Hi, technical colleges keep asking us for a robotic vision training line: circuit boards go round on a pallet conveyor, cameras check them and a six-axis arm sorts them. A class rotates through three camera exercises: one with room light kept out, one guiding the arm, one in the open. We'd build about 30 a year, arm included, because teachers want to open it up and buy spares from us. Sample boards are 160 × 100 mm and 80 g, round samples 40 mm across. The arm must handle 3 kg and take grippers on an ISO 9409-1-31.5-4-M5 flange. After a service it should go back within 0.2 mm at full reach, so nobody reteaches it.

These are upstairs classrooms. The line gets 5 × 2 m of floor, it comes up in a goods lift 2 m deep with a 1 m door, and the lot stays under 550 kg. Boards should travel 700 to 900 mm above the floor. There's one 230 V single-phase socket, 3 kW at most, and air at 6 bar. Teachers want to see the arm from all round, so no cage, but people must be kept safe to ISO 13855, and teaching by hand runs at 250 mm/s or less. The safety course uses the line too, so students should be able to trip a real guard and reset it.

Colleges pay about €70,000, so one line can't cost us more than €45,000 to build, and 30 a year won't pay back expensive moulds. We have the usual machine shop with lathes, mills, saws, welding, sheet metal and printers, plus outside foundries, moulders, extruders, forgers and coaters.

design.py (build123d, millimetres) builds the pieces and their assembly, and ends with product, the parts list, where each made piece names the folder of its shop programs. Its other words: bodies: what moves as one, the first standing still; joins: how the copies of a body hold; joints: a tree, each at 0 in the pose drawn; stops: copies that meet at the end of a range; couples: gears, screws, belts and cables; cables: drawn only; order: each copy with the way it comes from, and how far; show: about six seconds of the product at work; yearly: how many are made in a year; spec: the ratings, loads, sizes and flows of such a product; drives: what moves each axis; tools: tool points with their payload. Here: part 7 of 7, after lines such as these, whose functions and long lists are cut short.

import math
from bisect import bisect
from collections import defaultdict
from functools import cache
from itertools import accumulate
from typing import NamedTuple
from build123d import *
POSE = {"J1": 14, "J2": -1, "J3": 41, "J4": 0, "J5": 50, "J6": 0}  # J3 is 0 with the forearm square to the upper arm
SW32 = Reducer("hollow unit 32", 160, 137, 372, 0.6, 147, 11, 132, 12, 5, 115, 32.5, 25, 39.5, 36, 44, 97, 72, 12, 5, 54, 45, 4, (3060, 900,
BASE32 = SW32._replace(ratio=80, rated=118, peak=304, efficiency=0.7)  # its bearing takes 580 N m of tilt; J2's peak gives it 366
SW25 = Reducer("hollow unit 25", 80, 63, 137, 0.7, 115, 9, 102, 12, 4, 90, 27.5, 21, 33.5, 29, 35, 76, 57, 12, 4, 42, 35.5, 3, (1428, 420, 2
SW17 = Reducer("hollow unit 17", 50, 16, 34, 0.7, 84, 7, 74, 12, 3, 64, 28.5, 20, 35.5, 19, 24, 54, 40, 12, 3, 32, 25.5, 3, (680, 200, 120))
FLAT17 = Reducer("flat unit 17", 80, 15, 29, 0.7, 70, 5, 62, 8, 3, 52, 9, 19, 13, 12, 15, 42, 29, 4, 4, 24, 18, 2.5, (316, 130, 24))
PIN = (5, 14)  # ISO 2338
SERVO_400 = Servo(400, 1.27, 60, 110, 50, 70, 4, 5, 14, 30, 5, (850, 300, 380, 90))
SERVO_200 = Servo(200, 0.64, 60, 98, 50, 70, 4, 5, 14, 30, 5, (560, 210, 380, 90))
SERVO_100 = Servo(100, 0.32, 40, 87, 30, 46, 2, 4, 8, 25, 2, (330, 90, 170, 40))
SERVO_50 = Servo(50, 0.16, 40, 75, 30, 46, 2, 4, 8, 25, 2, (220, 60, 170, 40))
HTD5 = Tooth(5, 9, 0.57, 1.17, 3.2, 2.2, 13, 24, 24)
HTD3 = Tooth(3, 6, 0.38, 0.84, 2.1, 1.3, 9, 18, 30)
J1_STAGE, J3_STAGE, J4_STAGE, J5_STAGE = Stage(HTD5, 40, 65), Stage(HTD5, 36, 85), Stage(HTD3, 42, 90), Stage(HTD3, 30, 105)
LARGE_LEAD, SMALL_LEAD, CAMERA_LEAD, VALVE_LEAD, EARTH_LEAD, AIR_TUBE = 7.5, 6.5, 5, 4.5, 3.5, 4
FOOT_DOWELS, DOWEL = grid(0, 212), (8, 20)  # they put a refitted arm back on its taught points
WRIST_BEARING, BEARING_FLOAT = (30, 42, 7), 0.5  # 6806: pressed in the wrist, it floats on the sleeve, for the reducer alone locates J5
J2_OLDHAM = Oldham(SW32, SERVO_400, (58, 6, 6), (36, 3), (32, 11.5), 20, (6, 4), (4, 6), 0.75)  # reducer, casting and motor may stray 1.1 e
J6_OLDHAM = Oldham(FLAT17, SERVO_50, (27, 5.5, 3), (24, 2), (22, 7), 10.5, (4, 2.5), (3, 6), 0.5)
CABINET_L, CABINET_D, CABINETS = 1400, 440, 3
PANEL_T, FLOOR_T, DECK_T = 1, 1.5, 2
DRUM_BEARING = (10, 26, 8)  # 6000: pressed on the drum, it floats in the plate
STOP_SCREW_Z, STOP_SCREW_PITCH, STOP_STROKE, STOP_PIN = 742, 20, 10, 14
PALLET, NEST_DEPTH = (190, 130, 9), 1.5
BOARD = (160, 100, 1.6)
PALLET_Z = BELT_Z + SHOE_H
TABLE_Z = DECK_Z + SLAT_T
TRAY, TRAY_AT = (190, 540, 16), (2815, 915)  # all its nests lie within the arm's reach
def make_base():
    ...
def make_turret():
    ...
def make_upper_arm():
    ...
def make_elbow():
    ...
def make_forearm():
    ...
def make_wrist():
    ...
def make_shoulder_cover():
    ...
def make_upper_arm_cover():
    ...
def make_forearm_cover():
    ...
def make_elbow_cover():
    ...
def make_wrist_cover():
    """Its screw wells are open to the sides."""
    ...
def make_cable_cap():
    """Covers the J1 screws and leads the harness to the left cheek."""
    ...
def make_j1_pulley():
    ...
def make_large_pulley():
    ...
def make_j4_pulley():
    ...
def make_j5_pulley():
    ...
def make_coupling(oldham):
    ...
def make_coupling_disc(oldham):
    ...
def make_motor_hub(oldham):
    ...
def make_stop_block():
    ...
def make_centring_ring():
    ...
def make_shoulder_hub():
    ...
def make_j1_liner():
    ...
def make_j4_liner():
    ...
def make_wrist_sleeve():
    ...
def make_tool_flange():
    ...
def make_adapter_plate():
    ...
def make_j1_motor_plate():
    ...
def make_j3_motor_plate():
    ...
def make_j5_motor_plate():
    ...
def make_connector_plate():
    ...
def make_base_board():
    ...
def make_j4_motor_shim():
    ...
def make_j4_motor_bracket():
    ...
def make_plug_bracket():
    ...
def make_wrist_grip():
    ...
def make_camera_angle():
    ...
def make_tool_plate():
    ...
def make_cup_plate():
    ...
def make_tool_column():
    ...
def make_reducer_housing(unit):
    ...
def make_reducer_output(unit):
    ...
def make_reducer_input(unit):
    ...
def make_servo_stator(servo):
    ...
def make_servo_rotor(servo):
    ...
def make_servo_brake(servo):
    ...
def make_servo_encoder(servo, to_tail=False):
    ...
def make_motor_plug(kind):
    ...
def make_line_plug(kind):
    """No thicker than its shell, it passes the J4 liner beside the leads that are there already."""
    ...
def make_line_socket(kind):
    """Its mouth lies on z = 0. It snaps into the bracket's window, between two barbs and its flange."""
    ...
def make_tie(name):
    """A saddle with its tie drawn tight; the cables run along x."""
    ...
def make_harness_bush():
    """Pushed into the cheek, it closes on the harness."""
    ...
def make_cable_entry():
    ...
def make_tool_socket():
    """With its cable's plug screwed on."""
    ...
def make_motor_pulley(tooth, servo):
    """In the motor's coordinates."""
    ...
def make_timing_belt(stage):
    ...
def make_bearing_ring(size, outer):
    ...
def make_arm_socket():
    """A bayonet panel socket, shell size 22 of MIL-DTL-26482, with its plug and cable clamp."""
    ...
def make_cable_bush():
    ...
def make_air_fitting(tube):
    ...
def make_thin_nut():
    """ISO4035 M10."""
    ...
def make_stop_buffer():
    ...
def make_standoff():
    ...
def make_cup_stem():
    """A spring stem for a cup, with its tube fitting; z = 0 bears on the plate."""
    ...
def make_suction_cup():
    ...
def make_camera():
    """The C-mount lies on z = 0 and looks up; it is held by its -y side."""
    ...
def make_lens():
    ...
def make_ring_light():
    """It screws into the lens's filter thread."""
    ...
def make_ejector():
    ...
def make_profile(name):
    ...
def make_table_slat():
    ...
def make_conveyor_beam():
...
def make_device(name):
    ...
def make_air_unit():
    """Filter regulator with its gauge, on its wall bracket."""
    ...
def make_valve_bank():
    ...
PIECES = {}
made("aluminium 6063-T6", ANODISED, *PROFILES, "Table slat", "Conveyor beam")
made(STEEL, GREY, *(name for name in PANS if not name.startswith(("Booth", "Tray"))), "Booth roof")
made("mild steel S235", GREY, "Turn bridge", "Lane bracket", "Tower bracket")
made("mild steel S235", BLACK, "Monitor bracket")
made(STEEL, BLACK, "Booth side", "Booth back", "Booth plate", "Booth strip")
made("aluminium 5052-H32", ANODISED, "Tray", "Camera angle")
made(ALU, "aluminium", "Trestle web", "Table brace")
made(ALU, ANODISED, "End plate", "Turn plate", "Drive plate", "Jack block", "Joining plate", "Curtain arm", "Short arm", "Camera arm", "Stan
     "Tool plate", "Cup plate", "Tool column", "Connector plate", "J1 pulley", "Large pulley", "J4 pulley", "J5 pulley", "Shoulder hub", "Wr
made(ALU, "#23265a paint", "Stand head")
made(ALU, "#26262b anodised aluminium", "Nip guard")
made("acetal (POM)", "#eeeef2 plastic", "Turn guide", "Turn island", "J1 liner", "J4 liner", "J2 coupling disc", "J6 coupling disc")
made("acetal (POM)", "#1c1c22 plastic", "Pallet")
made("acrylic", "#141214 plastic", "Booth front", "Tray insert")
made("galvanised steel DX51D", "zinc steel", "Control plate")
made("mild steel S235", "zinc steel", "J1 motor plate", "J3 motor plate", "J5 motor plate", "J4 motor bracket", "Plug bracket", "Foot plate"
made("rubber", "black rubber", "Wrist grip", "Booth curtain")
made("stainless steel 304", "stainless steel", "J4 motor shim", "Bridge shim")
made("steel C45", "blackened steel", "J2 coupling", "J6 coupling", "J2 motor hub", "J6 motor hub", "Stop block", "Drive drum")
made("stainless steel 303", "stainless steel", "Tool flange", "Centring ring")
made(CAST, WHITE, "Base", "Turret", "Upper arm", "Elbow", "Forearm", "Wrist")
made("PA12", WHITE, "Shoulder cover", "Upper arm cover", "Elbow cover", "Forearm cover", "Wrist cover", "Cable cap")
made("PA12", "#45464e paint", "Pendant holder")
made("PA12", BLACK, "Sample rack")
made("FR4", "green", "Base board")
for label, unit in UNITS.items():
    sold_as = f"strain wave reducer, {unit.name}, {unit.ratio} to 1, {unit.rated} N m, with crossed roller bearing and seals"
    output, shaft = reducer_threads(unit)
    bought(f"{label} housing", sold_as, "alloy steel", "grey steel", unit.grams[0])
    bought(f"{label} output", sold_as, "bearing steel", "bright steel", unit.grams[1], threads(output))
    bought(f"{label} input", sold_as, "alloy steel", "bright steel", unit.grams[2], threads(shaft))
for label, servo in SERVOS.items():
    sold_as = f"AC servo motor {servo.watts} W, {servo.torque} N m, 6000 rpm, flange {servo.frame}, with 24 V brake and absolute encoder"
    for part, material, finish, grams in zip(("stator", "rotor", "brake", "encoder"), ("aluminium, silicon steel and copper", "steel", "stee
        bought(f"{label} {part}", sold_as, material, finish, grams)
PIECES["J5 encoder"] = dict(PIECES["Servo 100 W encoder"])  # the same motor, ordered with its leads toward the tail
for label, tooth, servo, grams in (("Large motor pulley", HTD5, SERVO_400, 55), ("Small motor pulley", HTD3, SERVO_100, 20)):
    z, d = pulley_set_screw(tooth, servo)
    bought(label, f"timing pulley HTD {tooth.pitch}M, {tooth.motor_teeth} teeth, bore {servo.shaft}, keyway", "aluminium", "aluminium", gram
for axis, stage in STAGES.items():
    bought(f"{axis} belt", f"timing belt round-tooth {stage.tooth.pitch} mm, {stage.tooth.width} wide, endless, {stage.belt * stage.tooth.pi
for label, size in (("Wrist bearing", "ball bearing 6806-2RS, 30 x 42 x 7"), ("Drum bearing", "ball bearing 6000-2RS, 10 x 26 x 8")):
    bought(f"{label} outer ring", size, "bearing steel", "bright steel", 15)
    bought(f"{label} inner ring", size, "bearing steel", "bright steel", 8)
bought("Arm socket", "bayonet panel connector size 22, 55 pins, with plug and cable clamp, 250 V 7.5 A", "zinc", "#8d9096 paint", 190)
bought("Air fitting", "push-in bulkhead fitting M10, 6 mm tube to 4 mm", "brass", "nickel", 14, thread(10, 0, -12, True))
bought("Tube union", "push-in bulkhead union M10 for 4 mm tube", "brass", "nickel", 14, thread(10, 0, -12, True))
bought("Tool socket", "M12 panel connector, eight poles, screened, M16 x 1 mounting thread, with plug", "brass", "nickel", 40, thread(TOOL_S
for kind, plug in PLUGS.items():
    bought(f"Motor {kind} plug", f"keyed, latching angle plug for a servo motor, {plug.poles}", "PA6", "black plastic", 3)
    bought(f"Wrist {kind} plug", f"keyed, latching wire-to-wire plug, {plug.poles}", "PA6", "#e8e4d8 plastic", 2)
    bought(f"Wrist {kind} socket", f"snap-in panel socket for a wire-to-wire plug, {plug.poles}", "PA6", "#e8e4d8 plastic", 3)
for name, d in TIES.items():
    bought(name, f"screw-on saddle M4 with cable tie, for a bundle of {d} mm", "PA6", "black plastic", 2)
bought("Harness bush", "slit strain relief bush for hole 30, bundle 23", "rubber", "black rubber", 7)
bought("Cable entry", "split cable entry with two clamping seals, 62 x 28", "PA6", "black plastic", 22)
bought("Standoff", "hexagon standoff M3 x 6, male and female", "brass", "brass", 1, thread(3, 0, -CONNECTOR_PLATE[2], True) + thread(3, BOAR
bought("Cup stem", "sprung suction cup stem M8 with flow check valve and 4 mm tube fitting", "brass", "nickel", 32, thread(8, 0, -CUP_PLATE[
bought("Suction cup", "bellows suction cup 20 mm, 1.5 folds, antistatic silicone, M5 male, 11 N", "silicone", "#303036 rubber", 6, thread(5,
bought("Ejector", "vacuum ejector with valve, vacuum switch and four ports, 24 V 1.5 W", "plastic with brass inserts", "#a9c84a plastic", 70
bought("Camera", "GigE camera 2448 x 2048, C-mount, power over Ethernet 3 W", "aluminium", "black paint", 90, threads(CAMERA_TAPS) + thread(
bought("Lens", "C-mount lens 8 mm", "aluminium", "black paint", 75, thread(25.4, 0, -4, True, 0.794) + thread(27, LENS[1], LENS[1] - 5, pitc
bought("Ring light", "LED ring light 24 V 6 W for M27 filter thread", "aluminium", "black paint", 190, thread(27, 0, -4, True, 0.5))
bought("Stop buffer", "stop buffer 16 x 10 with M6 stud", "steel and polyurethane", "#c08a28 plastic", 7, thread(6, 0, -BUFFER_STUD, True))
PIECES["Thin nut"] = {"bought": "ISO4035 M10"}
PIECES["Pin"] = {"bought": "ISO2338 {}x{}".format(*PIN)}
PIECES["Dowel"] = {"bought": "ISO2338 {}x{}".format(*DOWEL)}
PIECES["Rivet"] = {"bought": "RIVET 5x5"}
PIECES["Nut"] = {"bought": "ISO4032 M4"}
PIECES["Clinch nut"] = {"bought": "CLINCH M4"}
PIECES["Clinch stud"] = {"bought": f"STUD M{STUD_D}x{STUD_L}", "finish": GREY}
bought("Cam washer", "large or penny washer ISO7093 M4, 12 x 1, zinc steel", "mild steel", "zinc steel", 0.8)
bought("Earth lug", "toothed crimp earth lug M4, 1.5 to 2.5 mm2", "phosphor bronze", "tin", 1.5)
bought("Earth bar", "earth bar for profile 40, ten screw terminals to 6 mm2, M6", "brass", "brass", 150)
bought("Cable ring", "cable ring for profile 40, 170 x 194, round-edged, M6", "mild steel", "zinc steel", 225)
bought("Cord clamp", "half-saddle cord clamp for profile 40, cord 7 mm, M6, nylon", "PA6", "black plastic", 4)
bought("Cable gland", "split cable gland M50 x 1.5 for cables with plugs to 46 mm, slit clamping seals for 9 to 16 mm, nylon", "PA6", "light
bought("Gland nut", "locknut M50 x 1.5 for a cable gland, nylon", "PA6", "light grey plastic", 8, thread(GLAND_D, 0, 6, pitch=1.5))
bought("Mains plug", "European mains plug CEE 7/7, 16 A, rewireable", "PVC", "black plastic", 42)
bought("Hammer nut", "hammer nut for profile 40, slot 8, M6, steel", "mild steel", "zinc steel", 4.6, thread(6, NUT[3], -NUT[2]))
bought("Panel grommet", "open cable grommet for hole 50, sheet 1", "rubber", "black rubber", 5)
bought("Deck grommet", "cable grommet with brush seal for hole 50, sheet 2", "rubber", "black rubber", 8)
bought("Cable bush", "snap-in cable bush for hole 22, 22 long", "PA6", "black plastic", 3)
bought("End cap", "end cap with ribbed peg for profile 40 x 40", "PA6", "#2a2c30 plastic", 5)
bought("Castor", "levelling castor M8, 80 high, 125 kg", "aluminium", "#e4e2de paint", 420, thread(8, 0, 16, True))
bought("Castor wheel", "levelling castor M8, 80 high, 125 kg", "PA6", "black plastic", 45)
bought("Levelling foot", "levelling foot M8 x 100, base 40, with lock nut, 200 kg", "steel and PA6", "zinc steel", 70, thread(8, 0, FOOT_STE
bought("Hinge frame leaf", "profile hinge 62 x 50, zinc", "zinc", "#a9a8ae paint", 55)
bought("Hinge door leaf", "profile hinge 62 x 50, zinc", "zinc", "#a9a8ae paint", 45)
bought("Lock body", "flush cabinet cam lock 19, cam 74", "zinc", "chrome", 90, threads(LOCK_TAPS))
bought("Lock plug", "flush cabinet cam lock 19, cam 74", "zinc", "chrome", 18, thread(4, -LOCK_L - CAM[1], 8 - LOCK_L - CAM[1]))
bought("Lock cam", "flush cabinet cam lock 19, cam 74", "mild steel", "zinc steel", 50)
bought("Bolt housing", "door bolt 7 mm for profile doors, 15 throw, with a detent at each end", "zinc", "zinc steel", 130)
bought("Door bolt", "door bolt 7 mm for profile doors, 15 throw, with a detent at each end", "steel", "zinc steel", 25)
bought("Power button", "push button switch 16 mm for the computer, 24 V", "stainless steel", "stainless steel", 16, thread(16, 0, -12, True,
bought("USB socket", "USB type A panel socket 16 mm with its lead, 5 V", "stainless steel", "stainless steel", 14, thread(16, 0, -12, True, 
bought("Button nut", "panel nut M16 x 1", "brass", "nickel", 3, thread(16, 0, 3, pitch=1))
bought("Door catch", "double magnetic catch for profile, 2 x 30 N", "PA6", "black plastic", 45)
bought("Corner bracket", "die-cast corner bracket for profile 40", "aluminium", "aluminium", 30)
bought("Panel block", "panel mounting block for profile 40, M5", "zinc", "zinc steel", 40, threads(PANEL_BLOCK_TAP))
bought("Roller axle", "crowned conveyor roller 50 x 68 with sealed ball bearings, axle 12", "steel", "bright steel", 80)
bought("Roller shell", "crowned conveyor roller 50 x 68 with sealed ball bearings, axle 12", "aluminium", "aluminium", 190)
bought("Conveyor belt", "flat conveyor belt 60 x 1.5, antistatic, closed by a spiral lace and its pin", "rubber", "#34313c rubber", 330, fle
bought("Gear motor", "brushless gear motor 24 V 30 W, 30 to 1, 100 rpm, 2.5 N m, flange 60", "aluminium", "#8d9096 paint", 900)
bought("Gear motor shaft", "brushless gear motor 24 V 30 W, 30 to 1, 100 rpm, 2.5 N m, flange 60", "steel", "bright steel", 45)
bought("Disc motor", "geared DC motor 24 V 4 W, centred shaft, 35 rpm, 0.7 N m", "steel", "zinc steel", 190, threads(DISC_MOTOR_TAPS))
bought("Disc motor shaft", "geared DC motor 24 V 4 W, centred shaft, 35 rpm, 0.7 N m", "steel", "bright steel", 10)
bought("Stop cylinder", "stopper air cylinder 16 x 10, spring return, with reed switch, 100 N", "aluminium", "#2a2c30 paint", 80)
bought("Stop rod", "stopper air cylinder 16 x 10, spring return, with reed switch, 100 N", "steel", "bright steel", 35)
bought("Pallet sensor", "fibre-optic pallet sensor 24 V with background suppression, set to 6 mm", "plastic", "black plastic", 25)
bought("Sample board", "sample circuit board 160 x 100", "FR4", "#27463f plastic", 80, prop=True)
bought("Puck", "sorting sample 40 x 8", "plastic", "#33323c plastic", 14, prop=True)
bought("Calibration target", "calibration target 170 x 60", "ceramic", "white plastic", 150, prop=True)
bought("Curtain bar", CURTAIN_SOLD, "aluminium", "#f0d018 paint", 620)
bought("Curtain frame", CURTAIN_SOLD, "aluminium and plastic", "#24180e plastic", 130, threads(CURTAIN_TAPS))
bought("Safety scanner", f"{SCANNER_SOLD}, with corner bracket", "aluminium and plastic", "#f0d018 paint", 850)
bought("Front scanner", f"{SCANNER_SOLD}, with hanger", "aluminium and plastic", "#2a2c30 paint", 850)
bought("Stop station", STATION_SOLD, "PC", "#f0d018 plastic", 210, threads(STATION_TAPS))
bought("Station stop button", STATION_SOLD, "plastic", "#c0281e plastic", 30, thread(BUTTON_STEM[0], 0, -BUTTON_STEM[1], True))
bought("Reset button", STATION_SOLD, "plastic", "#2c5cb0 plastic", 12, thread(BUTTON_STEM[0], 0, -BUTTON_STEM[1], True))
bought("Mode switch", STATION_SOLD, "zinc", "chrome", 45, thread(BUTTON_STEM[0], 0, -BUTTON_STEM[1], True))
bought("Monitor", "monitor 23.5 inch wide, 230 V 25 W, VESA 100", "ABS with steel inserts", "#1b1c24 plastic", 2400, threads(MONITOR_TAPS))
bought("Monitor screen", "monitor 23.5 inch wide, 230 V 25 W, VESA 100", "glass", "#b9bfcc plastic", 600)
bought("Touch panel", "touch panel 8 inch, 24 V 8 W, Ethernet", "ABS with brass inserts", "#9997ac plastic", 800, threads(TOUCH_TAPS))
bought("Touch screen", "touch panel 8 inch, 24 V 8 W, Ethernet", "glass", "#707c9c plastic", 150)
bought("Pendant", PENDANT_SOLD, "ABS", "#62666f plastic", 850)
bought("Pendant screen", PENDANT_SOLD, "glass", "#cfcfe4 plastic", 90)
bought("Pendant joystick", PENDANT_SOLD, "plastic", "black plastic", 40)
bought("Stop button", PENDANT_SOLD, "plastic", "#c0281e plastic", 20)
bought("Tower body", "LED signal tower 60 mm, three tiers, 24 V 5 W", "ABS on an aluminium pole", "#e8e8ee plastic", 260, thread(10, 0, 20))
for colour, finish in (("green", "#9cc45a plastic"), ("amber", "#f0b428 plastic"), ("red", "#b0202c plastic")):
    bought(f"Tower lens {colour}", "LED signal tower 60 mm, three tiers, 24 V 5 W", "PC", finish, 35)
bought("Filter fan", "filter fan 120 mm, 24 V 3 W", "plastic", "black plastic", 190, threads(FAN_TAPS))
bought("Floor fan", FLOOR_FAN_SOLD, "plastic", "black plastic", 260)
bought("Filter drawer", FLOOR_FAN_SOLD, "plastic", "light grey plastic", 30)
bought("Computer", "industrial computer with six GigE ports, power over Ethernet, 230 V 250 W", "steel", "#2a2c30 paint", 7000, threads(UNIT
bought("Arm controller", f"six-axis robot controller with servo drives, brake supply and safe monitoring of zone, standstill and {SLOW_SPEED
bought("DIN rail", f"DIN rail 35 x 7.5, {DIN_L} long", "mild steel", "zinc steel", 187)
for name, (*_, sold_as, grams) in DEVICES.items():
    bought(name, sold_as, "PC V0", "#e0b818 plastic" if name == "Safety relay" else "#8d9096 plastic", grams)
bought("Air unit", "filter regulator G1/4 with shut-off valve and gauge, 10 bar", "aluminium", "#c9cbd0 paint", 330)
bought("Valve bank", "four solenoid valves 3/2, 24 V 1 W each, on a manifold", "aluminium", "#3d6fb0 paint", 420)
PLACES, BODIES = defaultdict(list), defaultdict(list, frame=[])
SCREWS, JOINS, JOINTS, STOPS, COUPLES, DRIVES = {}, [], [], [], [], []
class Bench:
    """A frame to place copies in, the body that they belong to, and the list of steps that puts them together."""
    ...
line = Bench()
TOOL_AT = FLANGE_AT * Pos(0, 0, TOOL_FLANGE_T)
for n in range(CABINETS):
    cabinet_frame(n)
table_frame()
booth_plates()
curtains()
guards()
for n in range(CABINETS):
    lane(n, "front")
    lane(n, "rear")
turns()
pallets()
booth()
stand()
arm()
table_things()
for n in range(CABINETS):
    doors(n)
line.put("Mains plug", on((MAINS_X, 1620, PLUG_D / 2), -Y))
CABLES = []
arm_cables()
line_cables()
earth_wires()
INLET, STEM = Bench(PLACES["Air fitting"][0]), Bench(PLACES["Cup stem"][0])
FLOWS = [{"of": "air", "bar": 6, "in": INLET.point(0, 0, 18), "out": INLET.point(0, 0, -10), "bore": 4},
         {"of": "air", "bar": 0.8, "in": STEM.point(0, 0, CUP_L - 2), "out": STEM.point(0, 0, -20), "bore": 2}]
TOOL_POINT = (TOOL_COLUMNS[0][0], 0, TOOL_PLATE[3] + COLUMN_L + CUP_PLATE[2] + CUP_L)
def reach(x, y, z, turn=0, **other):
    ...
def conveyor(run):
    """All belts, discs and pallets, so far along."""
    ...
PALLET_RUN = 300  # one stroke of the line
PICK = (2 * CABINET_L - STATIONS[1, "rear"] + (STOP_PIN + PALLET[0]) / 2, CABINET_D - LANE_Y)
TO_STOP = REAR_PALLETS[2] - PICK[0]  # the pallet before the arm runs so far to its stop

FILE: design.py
BOARD_Z, TRAY_Z = PALLET_Z + PALLET[2] + 0.5, TABLE_Z + DECK_T + 8 + BOARD[2] + 0.5
SHOW = [{"move": {**reach(*PICK, BOARD_Z + 140), **conveyor(TO_STOP), "stop 2": STOP_STROKE}, "seconds": 1.1},
        {"move": reach(*PICK, BOARD_Z), "seconds": 0.6},
        {"move": {**reach(*PICK, BOARD_Z + 160), "stop 2": 0}, "seconds": 0.6},
        {"move": {**reach(*TRAY_AT, TABLE_Z + 200, 90), **conveyor(PALLET_RUN)}, "seconds": 1.6},
        {"move": reach(*TRAY_AT, TRAY_Z, 90), "seconds": 0.6},
        {"move": reach(2640, 930, TABLE_Z + 260, 30, J4=40, J5=55), "seconds": 0.9},
        {"move": {**dict.fromkeys(POSE, 0), **{f"stop {k + 1}": STOP_STROKE for k in range(CABINETS)}}, "seconds": 1}]


def copies(name, piece):
    return [place * piece for place in PLACES[name]]


if __name__ == "__main__":
    assembly = Compound(children=[
        *copies("Corner post", make_profile("Corner post")),  # Corner post
        *copies("Middle post", make_profile("Middle post")),  # Middle post
        *copies("Long rail", make_profile("Long rail")),  # Long rail
        *copies("Booth rail", make_profile("Booth rail")),  # Booth rail
        *copies("Cross rail", make_profile("Cross rail")),  # Cross rail
        *copies("Booth post", make_profile("Booth post")),  # Booth post
        *copies("Booth beam", make_profile("Booth beam")),  # Booth beam
        *copies("Table rail", make_profile("Table rail")),  # Table rail
        *copies("Table cross rail", make_profile("Table cross rail")),  # Table cross rail
        *copies("Table bearer", make_profile("Table bearer")),  # Table bearer
        *copies("Table leg", make_profile("Table leg")),  # Table leg
        *copies("Table sill", make_profile("Table sill")),  # Table sill
        *copies("Trestle web", make_flat("Trestle web")),  # Trestle web
        *copies("Table brace", make_flat("Table brace")),  # Table brace
        *copies("Foot plate", make_flat("Foot plate")),  # Foot plate
        *copies("Stand column", make_profile("Stand column")),  # Stand column
        *copies("Table slat", make_table_slat()),  # Table slat
        *copies("Conveyor beam", make_conveyor_beam()),  # Conveyor beam
        *copies("Wide panel", make_pan("Wide panel")),  # Wide panel
        *copies("Low panel", make_pan("Low panel")),  # Low panel
        *copies("Fascia", make_pan("Fascia")),  # Fascia
        *copies("Rear panel", make_pan("Rear panel")),  # Rear panel
        *copies("Vent panel", make_pan("Vent panel")),  # Vent panel
        *copies("End panel", make_pan("End panel")),  # End panel
        *copies("Floor", make_pan("Floor")),  # Floor
        *copies("Middle floor", make_pan("Middle floor")),  # Middle floor
        *copies("Deck", make_pan("Deck")),  # Deck
        *copies("Door", make_pan("Door")),  # Door
        *copies("Lock door", make_pan("Lock door")),  # Lock door
        *copies("Table end panel", make_pan("Table end panel")),  # Table end panel
        *copies("Table rear panel", make_pan("Table rear panel")),  # Table rear panel
        *copies("Booth roof", make_pan("Booth roof")),  # Booth roof
        *copies("Turn bridge", make_turn_bridge()),  # Turn bridge
        *copies("Lane bracket", make_lane_bracket()),  # Lane bracket
        *copies("Tower bracket", make_tower_bracket()),  # Tower bracket
        *copies("Monitor bracket", make_monitor_bracket()),  # Monitor bracket
        *copies("Booth side", make_pan("Booth side")),  # Booth side
        *copies("Booth back", make_pan("Booth back")),  # Booth back
        *copies("Booth plate", make_flat("Booth plate")),  # Booth plate
        *copies("Booth curtain", make_flat("Booth curtain")),  # Booth curtain
        *copies("Booth strip", make_flat("Booth strip")),  # Booth strip
        *copies("Tray", make_pan("Tray")),  # Tray
        *copies("Camera angle", make_camera_angle()),  # Camera angle
        *copies("End plate", make_flat("End plate")),  # End plate
        *copies("Turn plate", make_flat("Turn plate")),  # Turn plate
        *copies("Drive plate", make_flat("Drive plate")),  # Drive plate
        *copies("Nip guard", make_flat("Nip guard")),  # Nip guard
        *copies("Bridge shim", make_flat("Bridge shim")),  # Bridge shim
        *copies("Joining plate", make_flat("Joining plate")),  # Joining plate
        *copies("Jack block", make_flat("Jack block")),  # Jack block
        *copies("Curtain arm", make_flat("Curtain arm")),  # Curtain arm
        *copies("Short arm", make_flat("Short arm")),  # Short arm
        *copies("Camera arm", make_flat("Camera arm")),  # Camera arm
        *copies("Stand foot", make_flat("Stand foot")),  # Stand foot
        *copies("Stand brace", make_flat("Stand brace")),  # Stand brace
        *copies("Curtain rod", make_curtain_rod()),  # Curtain rod
        *copies("Camera rod", make_camera_rod()),  # Camera rod
        *copies("Camera clamp", make_camera_clamp()),  # Camera clamp
        *copies("Adapter plate", make_adapter_plate()),  # Adapter plate
        *copies("Tool plate", make_tool_plate()),  # Tool plate
        *copies("Cup plate", make_cup_plate()),  # Cup plate
        *copies("Tool column", make_tool_column()),  # Tool column
        *copies("Connector plate", make_connector_plate()),  # Connector plate
        *copies("J1 pulley", make_j1_pulley()),  # J1 pulley
        *copies("Large pulley", make_large_pulley()),  # Large pulley
        *copies("J4 pulley", make_j4_pulley()),  # J4 pulley
        *copies("J5 pulley", make_j5_pulley()),  # J5 pulley
        *copies("Shoulder hub", make_shoulder_hub()),  # Shoulder hub
        *copies("Wrist sleeve", make_wrist_sleeve()),  # Wrist sleeve
        *copies("Turning disc", make_turning_disc()),  # Turning disc
        *copies("Stand head", make_flat("Stand head")),  # Stand head
        *copies("Turn guide", make_turn_guide()),  # Turn guide
        *copies("Turn island", make_turn_island()),  # Turn island
        *copies("J1 liner", make_j1_liner()),  # J1 liner
        *copies("J4 liner", make_j4_liner()),  # J4 liner
        *copies("Pallet", make_pallet()),  # Pallet
        *copies("Booth front", make_flat("Booth front")),  # Booth front
        *copies("Tray insert", make_flat("Tray insert")),  # Tray insert
        *copies("Control plate", make_control_plate()),  # Control plate
        *copies("J1 motor plate", make_j1_motor_plate()),  # J1 motor plate
        *copies("J3 motor plate", make_j3_motor_plate()),  # J3 motor plate
        *copies("J5 motor plate", make_j5_motor_plate()),  # J5 motor plate
        *copies("J4 motor bracket", make_j4_motor_bracket()),  # J4 motor bracket
        *copies("Plug bracket", make_plug_bracket()),  # Plug bracket
        *copies("Wrist grip", make_wrist_grip()),  # Wrist grip
        *copies("J4 motor shim", make_j4_motor_shim()),  # J4 motor shim
        *copies("J2 coupling", make_coupling(J2_OLDHAM)),  # J2 coupling
        *copies("J6 coupling", make_coupling(J6_OLDHAM)),  # J6 coupling
        *copies("J2 motor hub", make_motor_hub(J2_OLDHAM)),  # J2 motor hub
        *copies("J6 motor hub", make_motor_hub(J6_OLDHAM)),  # J6 motor hub
        *copies("J2 coupling disc", make_coupling_disc(J2_OLDHAM)),  # J2 coupling disc
        *copies("J6 coupling disc", make_coupling_disc(J6_OLDHAM)),  # J6 coupling disc
        *copies("Stop block", make_stop_block()),  # Stop block
        *copies("Centring ring", make_centring_ring()),  # Centring ring
        *copies("Drive drum", make_drive_drum()),  # Drive drum
        *copies("Tool flange", make_tool_flange()),  # Tool flange
        *copies("Base", make_base()),  # Base
        *copies("Turret", make_turret()),  # Turret
        *copies("Upper arm", make_upper_arm()),  # Upper arm
        *copies("Elbow", make_elbow()),  # Elbow
        *copies("Forearm", make_forearm()),  # Forearm
        *copies("Wrist", make_wrist()),  # Wrist
        *copies("Shoulder cover", make_shoulder_cover()),  # Shoulder cover
        *copies("Upper arm cover", make_upper_arm_cover()),  # Upper arm cover
        *copies("Elbow cover", make_elbow_cover()),  # Elbow cover
        *copies("Forearm cover", make_forearm_cover()),  # Forearm cover
        *copies("Wrist cover", make_wrist_cover()),  # Wrist cover
        *copies("Cable cap", make_cable_cap()),  # Cable cap
        *copies("Pendant holder", make_pendant_holder()),  # Pendant holder
        *copies("Sample rack", make_sample_rack()),  # Sample rack
        *copies("Base board", make_base_board()),  # Base board

        *copies("Base reducer housing", make_reducer_housing(BASE32)),  # Base reducer housing
        *copies("Base reducer output", make_reducer_output(BASE32)),  # Base reducer output
        *copies("Base reducer input", make_reducer_input(BASE32)),  # Base reducer input
        *copies("Shoulder reducer housing", make_reducer_housing(SW32)),  # Shoulder reducer housing
        *copies("Shoulder reducer output", make_reducer_output(SW32)),  # Shoulder reducer output
        *copies("Shoulder reducer input", make_reducer_input(SW32)),  # Shoulder reducer input
        *copies("Large reducer housing", make_reducer_housing(SW25)),  # Large reducer housing
        *copies("Large reducer output", make_reducer_output(SW25)),  # Large reducer output
        *copies("Large reducer input", make_reducer_input(SW25)),  # Large reducer input
        *copies("Forearm reducer housing", make_reducer_housing(SW17)),  # Forearm reducer housing
        *copies("Forearm reducer output", make_reducer_output(SW17)),  # Forearm reducer output
        *copies("Forearm reducer input", make_reducer_input(SW17)),  # Forearm reducer input
        *copies("Wrist reducer housing", make_reducer_housing(FLAT17)),  # Wrist reducer housing
        *copies("Wrist reducer output", make_reducer_output(FLAT17)),  # Wrist reducer output
        *copies("Wrist reducer input", make_reducer_input(FLAT17)),  # Wrist reducer input
        *copies("Servo 400 W stator", make_servo_stator(SERVO_400)),  # Servo 400 W stator
        *copies("Servo 400 W rotor", make_servo_rotor(SERVO_400)),  # Servo 400 W rotor
        *copies("Servo 400 W brake", make_servo_brake(SERVO_400)),  # Servo 400 W brake
        *copies("Servo 400 W encoder", make_servo_encoder(SERVO_400)),  # Servo 400 W encoder
        *copies("Servo 200 W stator", make_servo_stator(SERVO_200)),  # Servo 200 W stator
        *copies("Servo 200 W rotor", make_servo_rotor(SERVO_200)),  # Servo 200 W rotor
        *copies("Servo 200 W brake", make_servo_brake(SERVO_200)),  # Servo 200 W brake
        *copies("Servo 200 W encoder", make_servo_encoder(SERVO_200)),  # Servo 200 W encoder
        *copies("Servo 100 W stator", make_servo_stator(SERVO_100)),  # Servo 100 W stator
        *copies("Servo 100 W rotor", make_servo_rotor(SERVO_100)),  # Servo 100 W rotor
        *copies("Servo 100 W brake", make_servo_brake(SERVO_100)),  # Servo 100 W brake
        *copies("Servo 100 W encoder", make_servo_encoder(SERVO_100)),  # Servo 100 W encoder
        *copies("J5 encoder", make_servo_encoder(SERVO_100, to_tail=True)),  # J5 encoder
        *copies("Servo 50 W stator", make_servo_stator(SERVO_50)),  # Servo 50 W stator
        *copies("Servo 50 W rotor", make_servo_rotor(SERVO_50)),  # Servo 50 W rotor
        *copies("Servo 50 W brake", make_servo_brake(SERVO_50)),  # Servo 50 W brake
        *copies("Servo 50 W encoder", make_servo_encoder(SERVO_50)),  # Servo 50 W encoder
        *copies("Large motor pulley", make_motor_pulley(HTD5, SERVO_400)),  # Large motor pulley
        *copies("Small motor pulley", make_motor_pulley(HTD3, SERVO_100)),  # Small motor pulley
        *copies("J1 belt", make_timing_belt(J1_STAGE)),  # J1 belt
        *copies("J3 belt", make_timing_belt(J3_STAGE)),  # J3 belt
        *copies("J4 belt", make_timing_belt(J4_STAGE)),  # J4 belt
        *copies("J5 belt", make_timing_belt(J5_STAGE)),  # J5 belt
        *copies("Wrist bearing outer ring", make_bearing_ring(WRIST_BEARING, True)),  # Wrist bearing outer ring
        *copies("Wrist bearing inner ring", make_bearing_ring(WRIST_BEARING, False)),  # Wrist bearing inner ring
        *copies("Drum bearing outer ring", make_bearing_ring(DRUM_BEARING, True)),  # Drum bearing outer ring
        *copies("Drum bearing inner ring", make_bearing_ring(DRUM_BEARING, False)),  # Drum bearing inner ring
        *copies("Arm socket", make_arm_socket()),  # Arm socket
        *copies("Air fitting", make_air_fitting(6)),  # Air fitting
        *copies("Tube union", make_air_fitting(AIR_TUBE)),  # Tube union
        *copies("Tool socket", make_tool_socket()),  # Tool socket
        *copies("Motor power plug", make_motor_plug("power")),  # Motor power plug
        *copies("Wrist power plug", make_line_plug("power")),  # Wrist power plug
        *copies("Wrist power socket", make_line_socket("power")),  # Wrist power socket
        *copies("Motor signal plug", make_motor_plug("signal")),  # Motor signal plug
        *copies("Wrist signal plug", make_line_plug("signal")),  # Wrist signal plug
        *copies("Wrist signal socket", make_line_socket("signal")),  # Wrist signal socket
        *copies("Harness tie", make_tie("Harness tie")),  # Harness tie
        *copies("Tool tie", make_tie("Tool tie")),  # Tool tie
        *copies("Lead tie", make_tie("Lead tie")),  # Lead tie
        *copies("Elbow tie", make_tie("Elbow tie")),  # Elbow tie
        *copies("Harness bush", make_harness_bush()),  # Harness bush
        *copies("Cable entry", make_cable_entry()),  # Cable entry
        *copies("Standoff", make_standoff()),  # Standoff
        *copies("Cup stem", make_cup_stem()),  # Cup stem
        *copies("Suction cup", make_suction_cup()),  # Suction cup
        *copies("Ejector", make_ejector()),  # Ejector
        *copies("Camera", make_camera()),  # Camera
        *copies("Lens", make_lens()),  # Lens
        *copies("Ring light", make_ring_light()),  # Ring light
        *copies("Stop buffer", make_stop_buffer()),  # Stop buffer
        *copies("Thin nut", make_thin_nut()),  # Thin nut
        *copies("Pin", make_pin(*PIN)),  # Pin
        *copies("Dowel", make_pin(*DOWEL)),  # Dowel
        *copies("Rivet", make_rivet()),  # Rivet
        *copies("Nut", make_nut()),  # Nut
        *copies("Clinch nut", make_clinch_nut()),  # Clinch nut
        *copies("Clinch stud", make_clinch_stud()),  # Clinch stud
        *copies("Cam washer", make_cam_washer()),  # Cam washer
        *copies("Earth lug", make_earth_lug()),  # Earth lug
        *copies("Earth bar", make_earth_bar()),  # Earth bar
        *copies("Cable ring", make_cable_ring()),  # Cable ring
        *copies("Cord clamp", make_cord_clamp()),  # Cord clamp
        *copies("Cable gland", make_cable_gland()),  # Cable gland
        *copies("Gland nut", make_gland_nut()),  # Gland nut
        *copies("Mains plug", make_mains_plug()),  # Mains plug
        *copies("Hammer nut", make_hammer_nut()),  # Hammer nut
        *copies("Panel grommet", make_grommet(PANEL_T)),  # Panel grommet
        *copies("Deck grommet", make_grommet(DECK_T)),  # Deck grommet
        *copies("Cable bush", make_cable_bush()),  # Cable bush
        *copies("End cap", make_end_cap()),  # End cap
        *copies("Castor", make_castor()),  # Castor
        *copies("Castor wheel", make_castor_wheel()),  # Castor wheel
        *copies("Levelling foot", make_levelling_foot()),  # Levelling foot
        *copies("Hinge frame leaf", make_hinge_leaf(False)),  # Hinge frame leaf
        *copies("Hinge door leaf", make_hinge_leaf(True)),  # Hinge door leaf
        *copies("Lock body", make_lock_body()),  # Lock body
        *copies("Lock plug", make_lock_plug()),  # Lock plug
        *copies("Lock cam", make_lock_cam()),  # Lock cam
        *copies("Bolt housing", make_bolt_housing()),  # Bolt housing
        *copies("Door bolt", make_door_bolt()),  # Door bolt
        *copies("Power button", make_power_button()),  # Power button
        *copies("USB socket", make_usb_socket()),  # USB socket
        *copies("Button nut", make_button_nut()),  # Button nut
        *copies("Door catch", make_door_catch()),  # Door catch
        *copies("Corner bracket", make_corner_bracket()),  # Corner bracket
        *copies("Panel block", make_panel_block()),  # Panel block
        *copies("Roller axle", make_roller_axle()),  # Roller axle
        *copies("Roller shell", make_roller_shell()),  # Roller shell
        *copies("Conveyor belt", make_conveyor_belt()),  # Conveyor belt
        *copies("Gear motor", make_gear_motor()),  # Gear motor
        *copies("Gear motor shaft", make_gear_motor_shaft()),  # Gear motor shaft
        *copies("Disc motor", make_disc_motor()),  # Disc motor
        *copies("Disc motor shaft", make_disc_motor_shaft()),  # Disc motor shaft
        *copies("Stop cylinder", make_stop_cylinder()),  # Stop cylinder
        *copies("Stop rod", make_stop_rod()),  # Stop rod
        *copies("Pallet sensor", make_pallet_sensor()),  # Pallet sensor
        *copies("Sample board", make_sample_board()),  # Sample board
        *copies("Puck", make_puck()),  # Puck
        *copies("Calibration target", make_calibration_target()),  # Calibration target
        *copies("Curtain bar", make_curtain_bar()),  # Curtain bar
        *copies("Curtain frame", make_curtain_frame()),  # Curtain frame
        *copies("Safety scanner", make_safety_scanner()),  # Safety scanner
        *copies("Front scanner", make_front_scanner()),  # Front scanner
        *copies("Stop station", make_stop_station()),  # Stop station
        *copies("Station stop button", make_station_stop_button()),  # Station stop button
        *copies("Reset button", make_reset_button()),  # Reset button
        *copies("Mode switch", make_mode_switch()),  # Mode switch
        *copies("Monitor", make_monitor()),  # Monitor
        *copies("Monitor screen", make_monitor_screen()),  # Monitor screen
        *copies("Touch panel", make_touch_panel()),  # Touch panel
        *copies("Touch screen", make_touch_screen()),  # Touch screen
        *copies("Pendant", make_pendant()),  # Pendant
        *copies("Pendant screen", make_pendant_screen()),  # Pendant screen
        *copies("Pendant joystick", make_pendant_joystick()),  # Pendant joystick
        *copies("Stop button", make_stop_button()),  # Stop button
        *copies("Tower body", make_tower_body()),  # Tower body
        *copies("Tower lens green", make_tower_lens(0)),  # Tower lens green
        *copies("Tower lens amber", make_tower_lens(1)),  # Tower lens amber
        *copies("Tower lens red", make_tower_lens(2)),  # Tower lens red
        *copies("Filter fan", make_filter_fan()),  # Filter fan
        *copies("Floor fan", make_floor_fan()),  # Floor fan
        *copies("Filter drawer", make_filter_drawer()),  # Filter drawer
        *copies("Computer", make_computer()),  # Computer
        *copies("Arm controller", make_arm_controller()),  # Arm controller
        *copies("DIN rail", make_din_rail()),  # DIN rail
        *copies("Breaker", make_device("Breaker")),  # Breaker
        *copies("Contactor", make_device("Contactor")),  # Contactor
        *copies("Power supply", make_device("Power supply")),  # Power supply
        *copies("Safety relay", make_device("Safety relay")),  # Safety relay
        *copies("Terminal strip", make_device("Terminal strip")),  # Terminal strip
        *copies("PLC", make_device("PLC")),  # PLC
        *copies("Conveyor driver", make_device("Conveyor driver")),  # Conveyor driver
        *copies("Light controller", make_device("Light controller")),  # Light controller
        *copies("Circuit protector", make_device("Circuit protector")),  # Circuit protector
        *copies("Air unit", make_air_unit()),  # Air unit
        *copies("Valve bank", make_valve_bank()),  # Valve bank
        *copies("Sunk screw M6x30", make_screw("ISO10642", 6, 30)),  # Sunk screw M6x30
        *copies("Hex screw M5x16", make_hex_screw(16)),  # Hex screw M5x16
        *copies("Set screw M3x4", make_screw("ISO4026", 3, 4)),  # Set screw M3x4
        *copies("Set screw M3x6", make_screw("ISO4026", 3, 6)),  # Set screw M3x6
        *copies("Set screw M4x6", make_screw("ISO4026", 4, 6)),  # Set screw M4x6
        *copies("Set screw M4x8", make_screw("ISO4026", 4, 8)),  # Set screw M4x8
        *copies("Set screw M6x8", make_screw("ISO4026", 6, 8)),  # Set screw M6x8
        *copies("Set screw M6x10", make_screw("ISO4026", 6, 10)),  # Set screw M6x10
        *copies("Screw M2.5x6", make_screw("ISO4762", 2.5, 6)),  # Screw M2.5x6
        *copies("Screw M2.5x10", make_screw("ISO4762", 2.5, 10)),  # Screw M2.5x10
        *copies("Screw M3x8", make_screw("ISO4762", 3, 8)),  # Screw M3x8
        *copies("Screw M3x10", make_screw("ISO4762", 3, 10)),  # Screw M3x10
        *copies("Screw M3x12", make_screw("ISO4762", 3, 12)),  # Screw M3x12
        *copies("Screw M3x14", make_screw("ISO4762", 3, 14)),  # Screw M3x14
        *copies("Screw M3x35", make_screw("ISO4762", 3, 35)),  # Screw M3x35
        *copies("Screw M4x10", make_screw("ISO4762", 4, 10)),  # Screw M4x10
        *copies("Screw M4x12", make_screw("ISO4762", 4, 12)),  # Screw M4x12
        *copies("Screw M4x16", make_screw("ISO4762", 4, 16)),  # Screw M4x16
        *copies("Screw M4x20", make_screw("ISO4762", 4, 20)),  # Screw M4x20
        *copies("Screw M4x30", make_screw("ISO4762", 4, 30)),  # Screw M4x30
        *copies("Screw M4x45", make_screw("ISO4762", 4, 45)),  # Screw M4x45
        *copies("Screw M5x12", make_screw("ISO4762", 5, 12)),  # Screw M5x12
        *copies("Screw M5x14", make_screw("ISO4762", 5, 14)),  # Screw M5x14
        *copies("Screw M5x16", make_screw("ISO4762", 5, 16)),  # Screw M5x16
        *copies("Screw M5x20", make_screw("ISO4762", 5, 20)),  # Screw M5x20
        *copies("Screw M5x30", make_screw("ISO4762", 5, 30)),  # Screw M5x30
        *copies("Screw M6x12", make_screw("ISO4762", 6, 12)),  # Screw M6x12
        *copies("Screw M6x16", make_screw("ISO4762", 6, 16)),  # Screw M6x16
        *copies("Screw M10x20", make_screw("ISO4762", 10, 20)),  # Screw M10x20
        *copies("Screw M10x25", make_screw("ISO4762", 10, 25)),  # Screw M10x25
        *copies("Button screw M3x6", make_screw("ISO7380", 3, 6)),  # Button screw M3x6
        *copies("Button screw M3x8", make_screw("ISO7380", 3, 8)),  # Button screw M3x8
        *copies("Button screw M3x10", make_screw("ISO7380", 3, 10)),  # Button screw M3x10
        *copies("Button screw M4x6", make_screw("ISO7380", 4, 6)),  # Button screw M4x6
        *copies("Button screw M4x8", make_screw("ISO7380", 4, 8)),  # Button screw M4x8
        *copies("Button screw M4x10", make_screw("ISO7380", 4, 10)),  # Button screw M4x10
        *copies("Button screw M4x12", make_screw("ISO7380", 4, 12)),  # Button screw M4x12
        *copies("Button screw M4x16", make_screw("ISO7380", 4, 16)),  # Button screw M4x16
        *copies("Button screw M5x8", make_screw("ISO7380", 5, 8)),  # Button screw M5x8
        *copies("Button screw M5x12", make_screw("ISO7380", 5, 12)),  # Button screw M5x12
        *copies("Button screw M5x16", make_screw("ISO7380", 5, 16)),  # Button screw M5x16
        *copies("Button screw M6x12", make_screw("ISO7380", 6, 12)),  # Button screw M6x12
        *copies("Button screw M6x16", make_screw("ISO7380", 6, 16)),  # Button screw M6x16
        *copies("Button screw M6x20", make_screw("ISO7380", 6, 20)),  # Button screw M6x20
        *copies("Button screw M8x20", make_screw("ISO7380", 8, 20)),  # Button screw M8x20
        *copies("Tapping screw 4.8x16", make_screw("TAPPING", 4.8, 16)),  # Tapping screw 4.8x16
    ])

product = {
    "name": "Robotic vision training line",
    "yearly": 30,
    "pieces": PIECES,
    "bodies": dict(BODIES),
    "joins": JOINS,
    "joints": sorted(JOINTS, key=lambda joint: joint["name"] not in POSE),
    "stops": STOPS,
    "couples": COUPLES,
    "drives": sorted(DRIVES, key=lambda drive: drive["joint"] not in POSE),
    "tools": [{"on": "Cup plate-1", "at": Bench(TOOL_AT).point(*TOOL_POINT), "payload_kg": 3}],  # the arm's rating; these four cups hold 44 N and carry boards of 80 g
    # Supply rails
    #   230 V, 13 A: plug, cord (3 x 1.5 mm2) gripped in its gland, C16 breaker with 30 mA trip, terminal strip; from there the computer (1.1 A), the monitor (0.1 A, its cord clamped under the deck),
    #     the 24 V supply (2.4 A), the logic of the arm's controller (0.5 A) and, through two contactors in series, its drives (6 A).
    #   24 V, 20 A: power supply; PLC, safety relay (with curtains and scanners), light controller and fans through the electronic fuse; both conveyor drivers (13 A) through a 10 A fuse each. 410 W in all.
    #   24 V, 2 A: the controller's own brake supply, fused and shared out by the base board through six plugs, each coded to its own socket. 3.6 V: that board's cell keeps the encoders' counts, behind a diode and a resettable fuse.
    #   48 V, 0.1 A a port: the computer's power over Ethernet, for all three cameras.
    #   Earth: from the cord to the terminal strip and on to a bar on each cabinet's and the table's frame; every door, panel, floor and deck of theirs and the control plate has a stud
    #     and a wire of its own. Computer, monitor and controller are earthed by their cords, the arm by its cable at the connector plate. From there a wire runs from lug to lug
    #     on turret, upper arm, elbow and forearm, and each motor's lead earths its frame, J6's the wrist too. Booth and lanes hold 48 V at most.
    #   Air, 6 bar: air unit; valve bank and three stop cylinders; the ejector on the tool and four cups.
    # Arm: the controller's six servo drives feed J1 and J2 (400 W, 8.5 A peak, two pins a phase), J3 (200 W, 5 A), J4 and J5 (100 W, 3 A) and J6 (50 W, 2 A)
    #   through the 16 mm cable, the base's socket and one screened lead a motor. The lead ends in two keyed plugs: one for three phases and earth, one for the pairs of brake, encoder data, supply and cell.
    #   In the base's socket earthed pins part the phases from the rest. J5's and J6's leads end in the elbow, where the wrist's harness plugs in.
    #   The controller switches each brake's return, so the pendant can open one brake alone without drive power.
    # Tool: two M12 sockets on the base. One joins its camera to the computer. The other goes to the terminal strip, and carries the ejector's valve and vacuum switch (PLC)
    #   and the ring light (the light controller's second channel); the light's pair goes on from the ejector.
    # Conveyor: each driver feeds three belt motors (2 A each, Hall sensors in the same cable) and one disc motor (0.5 A).
    # PLC inputs: three pallet sensors, three reed switches, the vacuum switch, the safety relay's state, the touch panel. Outputs: the drivers, the valve bank, the ejector, the signal tower.
    # Computer: the three cameras, the monitor, the power button, two USB sockets, and Ethernet to PLC and controller. The light controller's first channel feeds the booth's ring light.
    # Stop circuit: both stop buttons (the pendant's through the controller), three pairs of curtain bars, two fields of each of three scanners, the mode key and the pendant's enabling switch
    #   go in two channels to the safety relay: 13 of its 16 inputs. At a stop it has the drives brake the arm and takes the conveyor drivers' torque; 0.4 s later the six brakes are closed
    #   and both contactors drop. The ejector's valve stays as it is. In auto only the station's reset button closes it again.
    # Zone: the controller's safe monitoring keeps arm and tool over the table, x 1550 to 3100 and y 620 to 1300, and before that over the rear lane, x 1950 to 3100 from y 155.
    # Auto: the scanners are the guard. They watch the floor before the cabinets, at both ends of the table and behind it, so nobody stands at a curtain, or under or inside one, unseen.
    #   Outer field, 2.05 m from the zone: the arm slows to a safely monitored 250 mm/s. To ISO 13855, 1.6 m/s x (0.08 + 0.4 s) + 1.18 m of reach + 0.1 m.
    #   Inner field, 1.6 m from the zone: it stops, 1.6 m/s x (0.08 + 0.12 s) + 1.18 m + 0.1 m, and stands under safe monitoring until the field is clear, after a reset too.
    #   The monitor and the loading end lie outside it. A curtain trips the stop circuit, as a second guard.
    # Teach, by the key: the relay mutes curtains and scanners and holds the conveyor off; the drives run only while the enabling switch is held in its middle, and at 250 mm/s at most.
    #   In this mode the enabling switch closes the contactors, so the teacher needs no reset.
    "cables": CABLES,
    "order": line.steps,
    "show": SHOW,
    "spec": {"grams": 450000, "volts": 230, "watts": 3000, "flows": FLOWS},
}
